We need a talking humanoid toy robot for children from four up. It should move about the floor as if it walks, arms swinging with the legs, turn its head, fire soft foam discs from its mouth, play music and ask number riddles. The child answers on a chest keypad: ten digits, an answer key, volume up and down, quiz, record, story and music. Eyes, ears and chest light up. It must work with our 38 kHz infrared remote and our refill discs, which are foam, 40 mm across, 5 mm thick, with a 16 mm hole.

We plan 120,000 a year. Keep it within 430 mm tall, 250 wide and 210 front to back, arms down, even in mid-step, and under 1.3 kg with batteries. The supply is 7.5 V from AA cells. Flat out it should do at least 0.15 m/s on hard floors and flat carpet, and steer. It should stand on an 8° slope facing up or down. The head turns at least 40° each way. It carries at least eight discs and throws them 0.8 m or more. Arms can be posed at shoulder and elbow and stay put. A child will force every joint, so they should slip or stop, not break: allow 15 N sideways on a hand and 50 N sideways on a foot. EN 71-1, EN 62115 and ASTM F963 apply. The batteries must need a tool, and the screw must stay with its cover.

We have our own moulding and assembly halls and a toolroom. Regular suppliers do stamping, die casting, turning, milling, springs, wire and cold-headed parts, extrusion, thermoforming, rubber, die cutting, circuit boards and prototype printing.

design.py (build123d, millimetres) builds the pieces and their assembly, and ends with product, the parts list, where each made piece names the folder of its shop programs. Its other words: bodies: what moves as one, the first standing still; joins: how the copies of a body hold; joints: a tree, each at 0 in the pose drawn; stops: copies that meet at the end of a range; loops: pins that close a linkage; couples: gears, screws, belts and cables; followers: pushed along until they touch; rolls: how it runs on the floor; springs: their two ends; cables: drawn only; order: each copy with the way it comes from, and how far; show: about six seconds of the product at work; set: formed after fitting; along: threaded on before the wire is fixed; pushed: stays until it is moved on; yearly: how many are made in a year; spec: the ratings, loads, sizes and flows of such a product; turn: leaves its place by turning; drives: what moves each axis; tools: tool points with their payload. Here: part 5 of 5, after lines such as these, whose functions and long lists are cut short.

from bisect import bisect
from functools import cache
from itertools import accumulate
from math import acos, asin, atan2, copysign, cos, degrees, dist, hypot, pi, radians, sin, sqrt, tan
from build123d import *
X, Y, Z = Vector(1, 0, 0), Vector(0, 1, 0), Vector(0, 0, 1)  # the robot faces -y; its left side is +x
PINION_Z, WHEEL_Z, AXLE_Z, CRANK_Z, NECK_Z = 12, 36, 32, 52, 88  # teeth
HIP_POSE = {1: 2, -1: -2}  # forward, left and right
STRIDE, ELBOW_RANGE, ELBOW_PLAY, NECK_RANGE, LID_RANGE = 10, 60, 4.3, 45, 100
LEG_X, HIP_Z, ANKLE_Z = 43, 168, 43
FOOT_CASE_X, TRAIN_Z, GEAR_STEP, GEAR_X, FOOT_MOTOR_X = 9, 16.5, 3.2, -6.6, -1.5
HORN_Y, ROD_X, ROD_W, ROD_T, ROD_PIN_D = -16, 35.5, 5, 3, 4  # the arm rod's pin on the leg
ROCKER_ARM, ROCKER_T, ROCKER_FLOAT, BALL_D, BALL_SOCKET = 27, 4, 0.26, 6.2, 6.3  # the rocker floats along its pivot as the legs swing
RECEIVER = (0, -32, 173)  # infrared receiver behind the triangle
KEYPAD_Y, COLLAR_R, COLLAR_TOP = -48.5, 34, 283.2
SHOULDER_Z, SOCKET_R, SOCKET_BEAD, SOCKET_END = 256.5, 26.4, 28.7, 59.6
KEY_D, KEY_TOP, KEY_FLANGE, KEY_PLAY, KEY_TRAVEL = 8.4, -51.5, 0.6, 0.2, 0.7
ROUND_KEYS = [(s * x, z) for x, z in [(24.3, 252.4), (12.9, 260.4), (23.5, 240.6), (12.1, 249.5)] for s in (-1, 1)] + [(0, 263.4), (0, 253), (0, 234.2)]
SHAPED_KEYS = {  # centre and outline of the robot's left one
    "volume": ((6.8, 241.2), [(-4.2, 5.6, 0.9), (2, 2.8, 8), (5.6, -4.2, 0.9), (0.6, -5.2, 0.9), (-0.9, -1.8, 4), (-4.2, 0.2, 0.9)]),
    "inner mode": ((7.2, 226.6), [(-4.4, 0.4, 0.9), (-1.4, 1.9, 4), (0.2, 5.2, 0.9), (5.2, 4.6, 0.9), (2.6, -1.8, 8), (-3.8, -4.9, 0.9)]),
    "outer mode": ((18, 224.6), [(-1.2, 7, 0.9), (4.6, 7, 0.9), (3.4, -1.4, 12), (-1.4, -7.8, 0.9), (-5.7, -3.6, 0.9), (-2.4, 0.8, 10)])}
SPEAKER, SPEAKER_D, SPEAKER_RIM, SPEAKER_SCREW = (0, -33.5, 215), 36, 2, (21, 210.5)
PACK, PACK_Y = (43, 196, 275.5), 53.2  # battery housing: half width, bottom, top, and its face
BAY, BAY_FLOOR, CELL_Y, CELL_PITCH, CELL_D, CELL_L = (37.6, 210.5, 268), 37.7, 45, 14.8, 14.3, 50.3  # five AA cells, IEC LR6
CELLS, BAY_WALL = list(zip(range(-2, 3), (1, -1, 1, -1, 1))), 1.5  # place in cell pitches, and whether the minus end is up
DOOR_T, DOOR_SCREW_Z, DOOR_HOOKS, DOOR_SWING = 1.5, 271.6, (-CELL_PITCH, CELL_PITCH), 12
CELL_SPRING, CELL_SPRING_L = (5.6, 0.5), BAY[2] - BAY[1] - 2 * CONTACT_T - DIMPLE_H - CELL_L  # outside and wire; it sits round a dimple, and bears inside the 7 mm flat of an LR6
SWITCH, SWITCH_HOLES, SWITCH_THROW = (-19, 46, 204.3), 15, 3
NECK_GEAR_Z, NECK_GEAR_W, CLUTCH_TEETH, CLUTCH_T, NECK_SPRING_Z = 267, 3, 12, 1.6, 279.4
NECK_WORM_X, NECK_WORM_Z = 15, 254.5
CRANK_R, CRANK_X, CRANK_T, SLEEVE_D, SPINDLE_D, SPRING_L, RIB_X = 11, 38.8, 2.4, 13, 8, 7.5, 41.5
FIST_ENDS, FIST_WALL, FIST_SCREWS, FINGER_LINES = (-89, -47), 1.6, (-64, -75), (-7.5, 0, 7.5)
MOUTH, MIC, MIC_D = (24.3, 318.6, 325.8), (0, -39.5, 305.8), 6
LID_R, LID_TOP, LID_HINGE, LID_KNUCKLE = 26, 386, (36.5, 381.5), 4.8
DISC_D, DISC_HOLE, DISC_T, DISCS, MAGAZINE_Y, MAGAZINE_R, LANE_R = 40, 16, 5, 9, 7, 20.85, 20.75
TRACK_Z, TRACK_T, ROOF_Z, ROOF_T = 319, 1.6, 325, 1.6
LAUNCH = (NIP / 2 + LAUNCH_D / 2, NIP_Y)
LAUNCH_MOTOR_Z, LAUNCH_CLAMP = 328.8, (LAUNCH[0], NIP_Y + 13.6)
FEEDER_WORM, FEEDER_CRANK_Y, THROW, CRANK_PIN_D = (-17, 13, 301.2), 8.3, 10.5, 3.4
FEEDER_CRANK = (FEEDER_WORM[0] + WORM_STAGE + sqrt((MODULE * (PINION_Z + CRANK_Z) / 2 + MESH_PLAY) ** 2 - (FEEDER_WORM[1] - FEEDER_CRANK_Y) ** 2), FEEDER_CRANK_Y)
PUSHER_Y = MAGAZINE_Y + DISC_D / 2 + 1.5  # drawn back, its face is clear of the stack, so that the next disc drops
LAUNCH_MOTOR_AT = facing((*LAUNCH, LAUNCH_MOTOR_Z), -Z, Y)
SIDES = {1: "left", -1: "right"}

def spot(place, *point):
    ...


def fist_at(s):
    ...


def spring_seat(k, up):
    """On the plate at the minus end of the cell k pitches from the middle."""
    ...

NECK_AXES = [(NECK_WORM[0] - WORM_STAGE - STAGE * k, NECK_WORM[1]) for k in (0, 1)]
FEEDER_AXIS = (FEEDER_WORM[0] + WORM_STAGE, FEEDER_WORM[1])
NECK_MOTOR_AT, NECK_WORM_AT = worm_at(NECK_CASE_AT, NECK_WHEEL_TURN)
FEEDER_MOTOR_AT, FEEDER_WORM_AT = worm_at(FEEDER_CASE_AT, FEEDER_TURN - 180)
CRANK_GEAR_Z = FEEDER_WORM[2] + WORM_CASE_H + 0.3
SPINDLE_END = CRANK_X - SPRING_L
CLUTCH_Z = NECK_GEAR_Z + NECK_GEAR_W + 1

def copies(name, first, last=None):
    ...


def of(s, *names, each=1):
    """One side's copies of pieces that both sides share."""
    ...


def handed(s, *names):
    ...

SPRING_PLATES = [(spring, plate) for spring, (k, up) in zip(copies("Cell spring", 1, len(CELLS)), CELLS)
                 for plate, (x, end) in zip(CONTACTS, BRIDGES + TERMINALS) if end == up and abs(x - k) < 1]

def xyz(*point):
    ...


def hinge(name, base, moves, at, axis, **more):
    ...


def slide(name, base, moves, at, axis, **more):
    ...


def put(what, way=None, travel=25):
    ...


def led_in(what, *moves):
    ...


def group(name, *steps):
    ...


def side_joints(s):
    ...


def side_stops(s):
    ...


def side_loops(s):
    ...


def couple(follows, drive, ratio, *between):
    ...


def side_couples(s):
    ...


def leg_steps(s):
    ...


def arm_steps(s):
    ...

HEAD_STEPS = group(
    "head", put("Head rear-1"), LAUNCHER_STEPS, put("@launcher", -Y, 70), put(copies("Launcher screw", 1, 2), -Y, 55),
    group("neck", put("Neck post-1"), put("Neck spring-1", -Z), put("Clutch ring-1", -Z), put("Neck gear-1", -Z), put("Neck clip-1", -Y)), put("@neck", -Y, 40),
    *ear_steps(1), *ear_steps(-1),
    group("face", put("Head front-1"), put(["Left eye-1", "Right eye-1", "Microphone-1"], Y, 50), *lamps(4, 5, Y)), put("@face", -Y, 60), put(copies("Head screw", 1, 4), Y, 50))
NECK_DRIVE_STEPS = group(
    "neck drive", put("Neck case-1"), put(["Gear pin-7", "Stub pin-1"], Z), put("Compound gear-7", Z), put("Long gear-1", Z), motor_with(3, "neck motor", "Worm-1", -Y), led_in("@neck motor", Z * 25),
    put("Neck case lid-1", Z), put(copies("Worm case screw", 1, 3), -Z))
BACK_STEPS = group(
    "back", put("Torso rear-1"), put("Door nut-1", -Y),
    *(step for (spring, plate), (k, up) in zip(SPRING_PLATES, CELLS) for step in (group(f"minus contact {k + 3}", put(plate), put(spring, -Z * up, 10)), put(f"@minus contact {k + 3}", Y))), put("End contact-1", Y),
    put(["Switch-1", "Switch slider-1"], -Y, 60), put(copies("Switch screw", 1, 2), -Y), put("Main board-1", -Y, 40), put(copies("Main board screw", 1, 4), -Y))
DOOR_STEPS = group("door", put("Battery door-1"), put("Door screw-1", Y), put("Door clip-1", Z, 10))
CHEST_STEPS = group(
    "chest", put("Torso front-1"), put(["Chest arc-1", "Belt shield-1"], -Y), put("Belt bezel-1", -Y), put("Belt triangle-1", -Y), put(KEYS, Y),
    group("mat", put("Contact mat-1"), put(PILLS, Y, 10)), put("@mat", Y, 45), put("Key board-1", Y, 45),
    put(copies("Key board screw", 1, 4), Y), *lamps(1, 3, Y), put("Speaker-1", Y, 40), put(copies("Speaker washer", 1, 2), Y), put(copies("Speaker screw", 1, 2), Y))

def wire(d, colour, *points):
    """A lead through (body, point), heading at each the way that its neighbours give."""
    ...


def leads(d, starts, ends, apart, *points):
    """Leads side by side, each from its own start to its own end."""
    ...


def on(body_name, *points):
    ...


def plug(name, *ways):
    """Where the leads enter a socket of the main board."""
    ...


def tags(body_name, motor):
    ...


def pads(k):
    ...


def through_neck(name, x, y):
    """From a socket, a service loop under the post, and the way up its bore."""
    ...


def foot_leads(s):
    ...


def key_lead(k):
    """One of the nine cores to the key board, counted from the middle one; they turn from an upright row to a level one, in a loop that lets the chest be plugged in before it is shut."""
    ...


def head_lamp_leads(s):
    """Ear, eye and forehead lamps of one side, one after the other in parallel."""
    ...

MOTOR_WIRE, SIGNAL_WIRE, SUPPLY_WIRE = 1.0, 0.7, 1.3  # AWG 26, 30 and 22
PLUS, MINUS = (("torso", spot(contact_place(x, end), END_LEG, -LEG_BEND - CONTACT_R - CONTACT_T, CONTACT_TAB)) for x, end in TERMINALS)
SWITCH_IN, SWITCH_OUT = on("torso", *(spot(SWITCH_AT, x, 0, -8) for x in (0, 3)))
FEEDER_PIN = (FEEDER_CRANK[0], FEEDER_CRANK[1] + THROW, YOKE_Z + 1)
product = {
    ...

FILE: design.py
    "joints": [
        *side_joints(1), *side_joints(-1),
        {**hinge("rocker", "torso", "rocker", (0, HORN_Y, HIP_Z), Y, range=[-0.02, ROCKER_FLOAT]), "type": "turn-slide"},
        hinge("neck", "torso", "head", (0, 0, COLLAR_TOP), Z, range=[-NECK_RANGE, NECK_RANGE]),
        hinge("neck pinion", "torso", "neck pinion", (*NECK_AXES[1], NECK_WORM_Z + GEAR_STEP), Z),
        hinge("neck worm wheel", "torso", "neck worm wheel", (*NECK_AXES[0], NECK_WORM_Z), Z),
        hinge("neck rotor", "torso", "neck rotor", NECK_MOTOR_AT.position, -Y),
        hinge("feeder", "head", "feeder crank", (*FEEDER_CRANK, CRANK_GEAR_Z + 1), Z),
        hinge("feeder worm wheel", "head", "feeder worm wheel", (*FEEDER_AXIS, FEEDER_WORM[2]), Z),
        hinge("feeder rotor", "head", "feeder rotor", FEEDER_MOTOR_AT.position, Y),
        slide("feed slide", "head", "feed slide", (0, PUSHER_Y, TRACK_Z), -Y, range=[0, 2 * THROW]),
        hinge("launch roller", "head", "launch roller", (*LAUNCH, LAUNCH_MOTOR_Z), Z),
        slide("disc", "head", "disc", (0, MAGAZINE_Y, TRACK_Z), -Y, range=[0, 120], comes_out=True),
        hinge("lid", "head", "lid", (0, *LID_HINGE), -X, range=[0, LID_RANGE], holds_by="hand"),
        slide("disc stack", "head", "disc stack", (0, MAGAZINE_Y, TRACK_Z + DISC_T), Z, range=[0, LID_TOP - TRACK_Z], comes_out=True, lifts_off=True, after={"lid": LID_RANGE}),
        slide("switch", "torso", "switch slider", SWITCH, -X, range=[0, SWITCH_THROW]),
        *(slide(f"key {k + 1}", "torso", f"key {k + 1}", (x, KEYPAD_Y, z), Y, range=[0, KEY_TRAVEL]) for k, (x, z) in enumerate(ROUND_KEYS + [(s * x, z) for (x, z), _ in SHAPED_KEYS.values() for s in SIDES]))],
    "stops": [
        *side_stops(1), *side_stops(-1),
        *({"joint": "neck", "at": s * NECK_RANGE, "between": ["Neck post-1", "Torso rear-1"]} for s in SIDES),
        *({"joint": "lid", "at": at, "between": ["Lid-1", "Forehead panel-1"]} for at in (0, LID_RANGE))],
    "loops": [*side_loops(1), *side_loops(-1), {"between": ["feed slide", "feeder crank"], "type": "slot", "at": xyz(FEEDER_PIN), "axis": xyz(Z), "along": xyz(X)}],
    "couples": [
        *side_couples(1), *side_couples(-1),
        couple("neck pinion", "neck", -NECK_Z / PINION_Z, "Long gear-1", "Neck gear-1"),
        couple("neck worm wheel", "neck pinion", -WHEEL_Z / PINION_Z, "Compound gear-7", "Long gear-1"),
        couple("neck rotor", "neck worm wheel", WHEEL_Z, "Worm-1", "Compound gear-7"),
        couple("feeder worm wheel", "feeder", -CRANK_Z / PINION_Z, "Long gear-2", "Crank gear-1"),
        couple("feeder rotor", "feeder worm wheel", WHEEL_Z, "Worm-2", "Long gear-2")],
    "followers": [{"joint": "disc", "between": ["Disc-1", "Feed slide-1"], "pushed": True}],

    "drives": [
        *({"joint": f"{SIDES[s]} wheels", "by": of(s, "Motor", "Motor shaft"), "rated": 0.04, "peak": 0.15, "speed": 690} for s in SIDES),
        {"joint": "neck", "by": ["Motor-3", "Motor shaft-3"], "rated": 0.08, "peak": 0.08, "speed": 60},  # the clutch slips at this torque
        {"joint": "feeder", "by": ["Motor-4", "Motor shaft-4"], "rated": 0.04, "peak": 0.15, "speed": 300},
        {"joint": "launch roller", "by": ["Motor-5", "Motor shaft-5"], "rated": 0.001, "peak": 0.004, "speed": 47000}],
    "tools": [{"on": handed(s, "fist palm")[0], "at": xyz(spot(fist_at(s), 0, 0, FIST_ENDS[0])), "payload_kg": 0} for s in SIDES],
    "rolls": {"along": xyz(-Y), "wheels": [[f"{SIDES[s]} {joint}", *of(s, name, each=2)] for s in SIDES for joint, name in (("wheels", "Tyre"), ("rollers", "Free roller"))]},
    "springs": [
        *({"copy": of(s, "Shoulder spring")[0], "from": [f"{SIDES[s]} upper arm", xyz(s * SPINDLE_END, 0, SHOULDER_Z)], "to": [f"{SIDES[s]} crank", xyz(s * CRANK_X, 0, SHOULDER_Z)]} for s in SIDES),
        {"copy": "Neck spring-1", "from": ["head", xyz(0, 0, CLUTCH_Z + CLUTCH_T)], "to": ["head", xyz(0, 0, NECK_SPRING_Z)]},
        *({"copy": spring, "from": ["torso", xyz(spring_seat(k, up))], "to": ["torso", xyz(spring_seat(k, up) - Z * up * CELL_SPRING_L)]} for (spring, _), (k, up) in zip(SPRING_PLATES, CELLS))],
    # Rails: five AA cells give 7.5 V through the slide switch, the 2 A resettable fuse F1 (J1) and the P-FET Q6, which blocks cells that are in backwards.
    # The regulator U3 makes 3.3 V, 0.15 A, for controller, flash, amplifiers and receiver. Asleep, the controller shuts down both bridges, both amplifiers and the microphone by its line AWAKE.
    # Each motor is pulsed down to 6 V, takes 0.25 A running and 0.9 A stalled, and, but for the neck's, whose clutch slips, has a 0.35 A resettable fuse (F2 to F5) that opens on a stall.
    # Feet: dual bridge U4, J2 (left) and J3 (right). Neck: bridge U5, J4. Through the neck: feeder Q1, J5; launch roller Q2, J6; lamps Q3 and Q4, J7 (left) and J8 (right); microphone Q5, J9.
    # Chest lamps: Q3 and Q4, J13. Speaker: U6, J10. Keys: J11. Infrared receiver: J12. The slide switch cuts all drives.
    "cables": [
        wire(SUPPLY_WIRE, "red", PLUS, *on("torso", (-32.5, 28.5, 209), (-26, 27, 204.5), (-20, 32, 204.3)), SWITCH_IN),
        wire(SUPPLY_WIRE, "red", SWITCH_OUT, *on("torso", (-16, 30, 204.5), (-16, 17, 203.5), (-19, 10, 209), (-22, 15.5, 215.2)), *plug("battery", 1)),
        wire(SUPPLY_WIRE, "black", MINUS, *on("torso", (29, 33.4, 266.5), (12, 34, 254), (-8, 34, 232), (-12, 34, 214), (-12.5, 29, 207), (-12.5, 17, 203.5), (-16, 10.5, 209), (-19, 15.5, 215.2)), *plug("battery", 2)),
        *foot_leads(1), *foot_leads(-1),
        *leads(MOTOR_WIRE, plug("neck", 1, 2), tags("torso", NECK_MOTOR_AT), X, *on("torso", (18.5, 18, 262), (24, 15.5, 262), (28, 18, 258), (25.5, 22, 254.5), (20.5, 21.3, 254.5))),
        *leads(MOTOR_WIRE, plug("feeder", 1, 2), tags("head", FEEDER_MOTOR_AT), X, *through_neck("feeder", 0, -2.6), *on("head", (1, -8, 293), (-1.5, -22, 298), (-5, -30.5, 301), (-11.5, -32, 301.2))),
        *leads(MOTOR_WIRE, plug("launcher", 1, 2), tags("head", LAUNCH_MOTOR_AT), Y, *through_neck("launcher", 0.3, 0),
               *on("head", (6, -6, 293), (24, -8, 299), (36, -8, 310), (43.5, -9, 322), (39, -10, 340), (38.5, -11, 352), (38.7, -12, 358.5), (36, -14, 363), (31.5, -15.5, 363))),
        *leads(SIGNAL_WIRE, plug("microphone", 1, 2), on("head", *(Vector(MIC) + (s * 1.2, 2.7, 0) for s in SIDES)), X, *through_neck("microphone", -1, 2.4), *on("head", (1.5, -3, 290.5), (4, -12, 296), (2, -28, 304))),
        *head_lamp_leads(1), *head_lamp_leads(-1),
        *leads(SIGNAL_WIRE, plug("chest", 1, 2), pads(2), Z, *on("torso", (12.4, 15, 217), (20, 6, 231), (26, -2, 236), (27, -6, 222), (25, -12, 210), (31, -18, 216), (35, -21, 231))),
        wire(SIGNAL_WIRE, "blue", *plug("chest", 3), *on("torso", (14, 15, 216), (13, 4, 224), (6, -12, 226), (-14, -20, 220), (-28, -20, 219), (-35, -21, 231)), pads(1)[1]),
        *leads(SIGNAL_WIRE, pads(2), pads(3), Y, *on("torso", (36.5, -24.5, 237), (33, -27, 255), (25, -28, 267), (13, -29, 271.5))),
        wire(SIGNAL_WIRE, "red", pads(3)[0], *on("torso", (4, -29, 272), (-13, -29, 271.5), (-25, -28, 267), (-33, -27, 255), (-36.5, -24.5, 237)), pads(1)[0]),
        *leads(MOTOR_WIRE, plug("speaker", 1, 3), on("torso", *(Vector(SPEAKER) + (-s * 3, 2.8, 9.5) for s in SIDES)), X,
               *on("torso", (-5.5, 15, 216), (1, 6, 224), (12, 0, 234), (17, -6, 226), (16, -8, 211), (10, -14, 206), (5, -18, 217), (0, -24, 225))),
        *leads(SIGNAL_WIRE, plug("receiver", 3, 2, 1), on("torso", *(Vector(RECEIVER) + (x, 3, 1) for x in (2, 0, -2))), -X, *on("torso", (3, 15, 214.5), (2, -4, 207), (0, -16, 194), (0, -23, 181))),
        *(key_lead(k) for k in range(-4, 5))],
    "order": [
        put("Spine-1"), put("Link shaft-1", X, 70), put("Rocker-1", -Y), put("Rocker washer-1", -Y), put("Rocker screw-1", -Y),
        *(step for s in SIDES for step in (leg_steps(s), put(f"@{SIDES[s]} leg", X * s, 50), put(of(s, "Hip washer"), X * s))),
        put("Hip pin-1", X, 130), put("Hip nut washer-1", -X), put("Hip nut-1", -X), *(put(of(s, "Hip cover outer"), X * s) for s in SIDES),
        put("Pelvis rear-1", Y, 60), group("belt", put("Pelvis front-1"), put("Receiver-1", Y)), put("@belt", -Y, 45), put(copies("Pelvis screw", 1, 4), Y, 60),
        *(step for s in SIDES for step in (arm_steps(s), put(f"@{SIDES[s]} arm", X * s, 40))),
        BACK_STEPS, put("@back", Y, 60), put(copies("Torso screw", 7, 9), Y, 55),
        group("head and drive", HEAD_STEPS, put("@head"), NECK_DRIVE_STEPS, put("@neck drive", -Z)), put("@head and drive", -Y, 80), put(copies("Neck drive screw", 1, 2), -Y, 55),
        CHEST_STEPS, put("@chest", -Y, 60), put(copies("Torso screw", 1, 6), Y, 55),
        put(copies("Cell", 1, 5), Y), DOOR_STEPS, {**led_in("@door", Z * 3, Z * 3 + Y * 25), "turn": {"at": xyz(0, PACK_Y, BAY[1]), "axis": xyz(-X), "angle": DOOR_SWING}},
        *(put(disc, Z, 70) for disc in copies("Disc", 1, DISCS)), put("Lid-1", Z), put("Lid pin-1", X)],
    "show": [
        {"light": True, "seconds": 0.2},
        {"move": {"left hip": STRIDE - HIP_POSE[1], "roll": 25}, "seconds": 0.6},
        {"move": {"left hip": -STRIDE - HIP_POSE[1], "roll": 70}, "seconds": 0.8},
        {"move": {"left hip": 0, "roll": 100, "neck": NECK_RANGE}, "seconds": 0.8},
        {"move": {"neck": -NECK_RANGE, "left shoulder": 120, "right shoulder": 70, "left elbow": -35, "right elbow": 40}, "seconds": 1.5},
        {"move": {"neck": 0, "launch roller": 3600}, "seconds": 0.8},
        {"move": {"feeder": 180, "launch roller": 7200}, "seconds": 0.6, "steady": True},
        {"move": {"feeder": 360, "launch roller": 10800, "disc": 120}, "seconds": 0.6, "steady": True},
        {"move": {"left shoulder": 0, "right shoulder": 0, "left elbow": 0, "right elbow": 0}, "seconds": 0.8}],
    "spec": {"size": [None, None, LID_TOP], "grams": 890 + 115, "volts": 7.5,
             "work": [{"drive": "feeder", "by": "motor", "out": "feed slide", "travel": 2 * THROW, "newtons": 2, "rated": 40}]}}
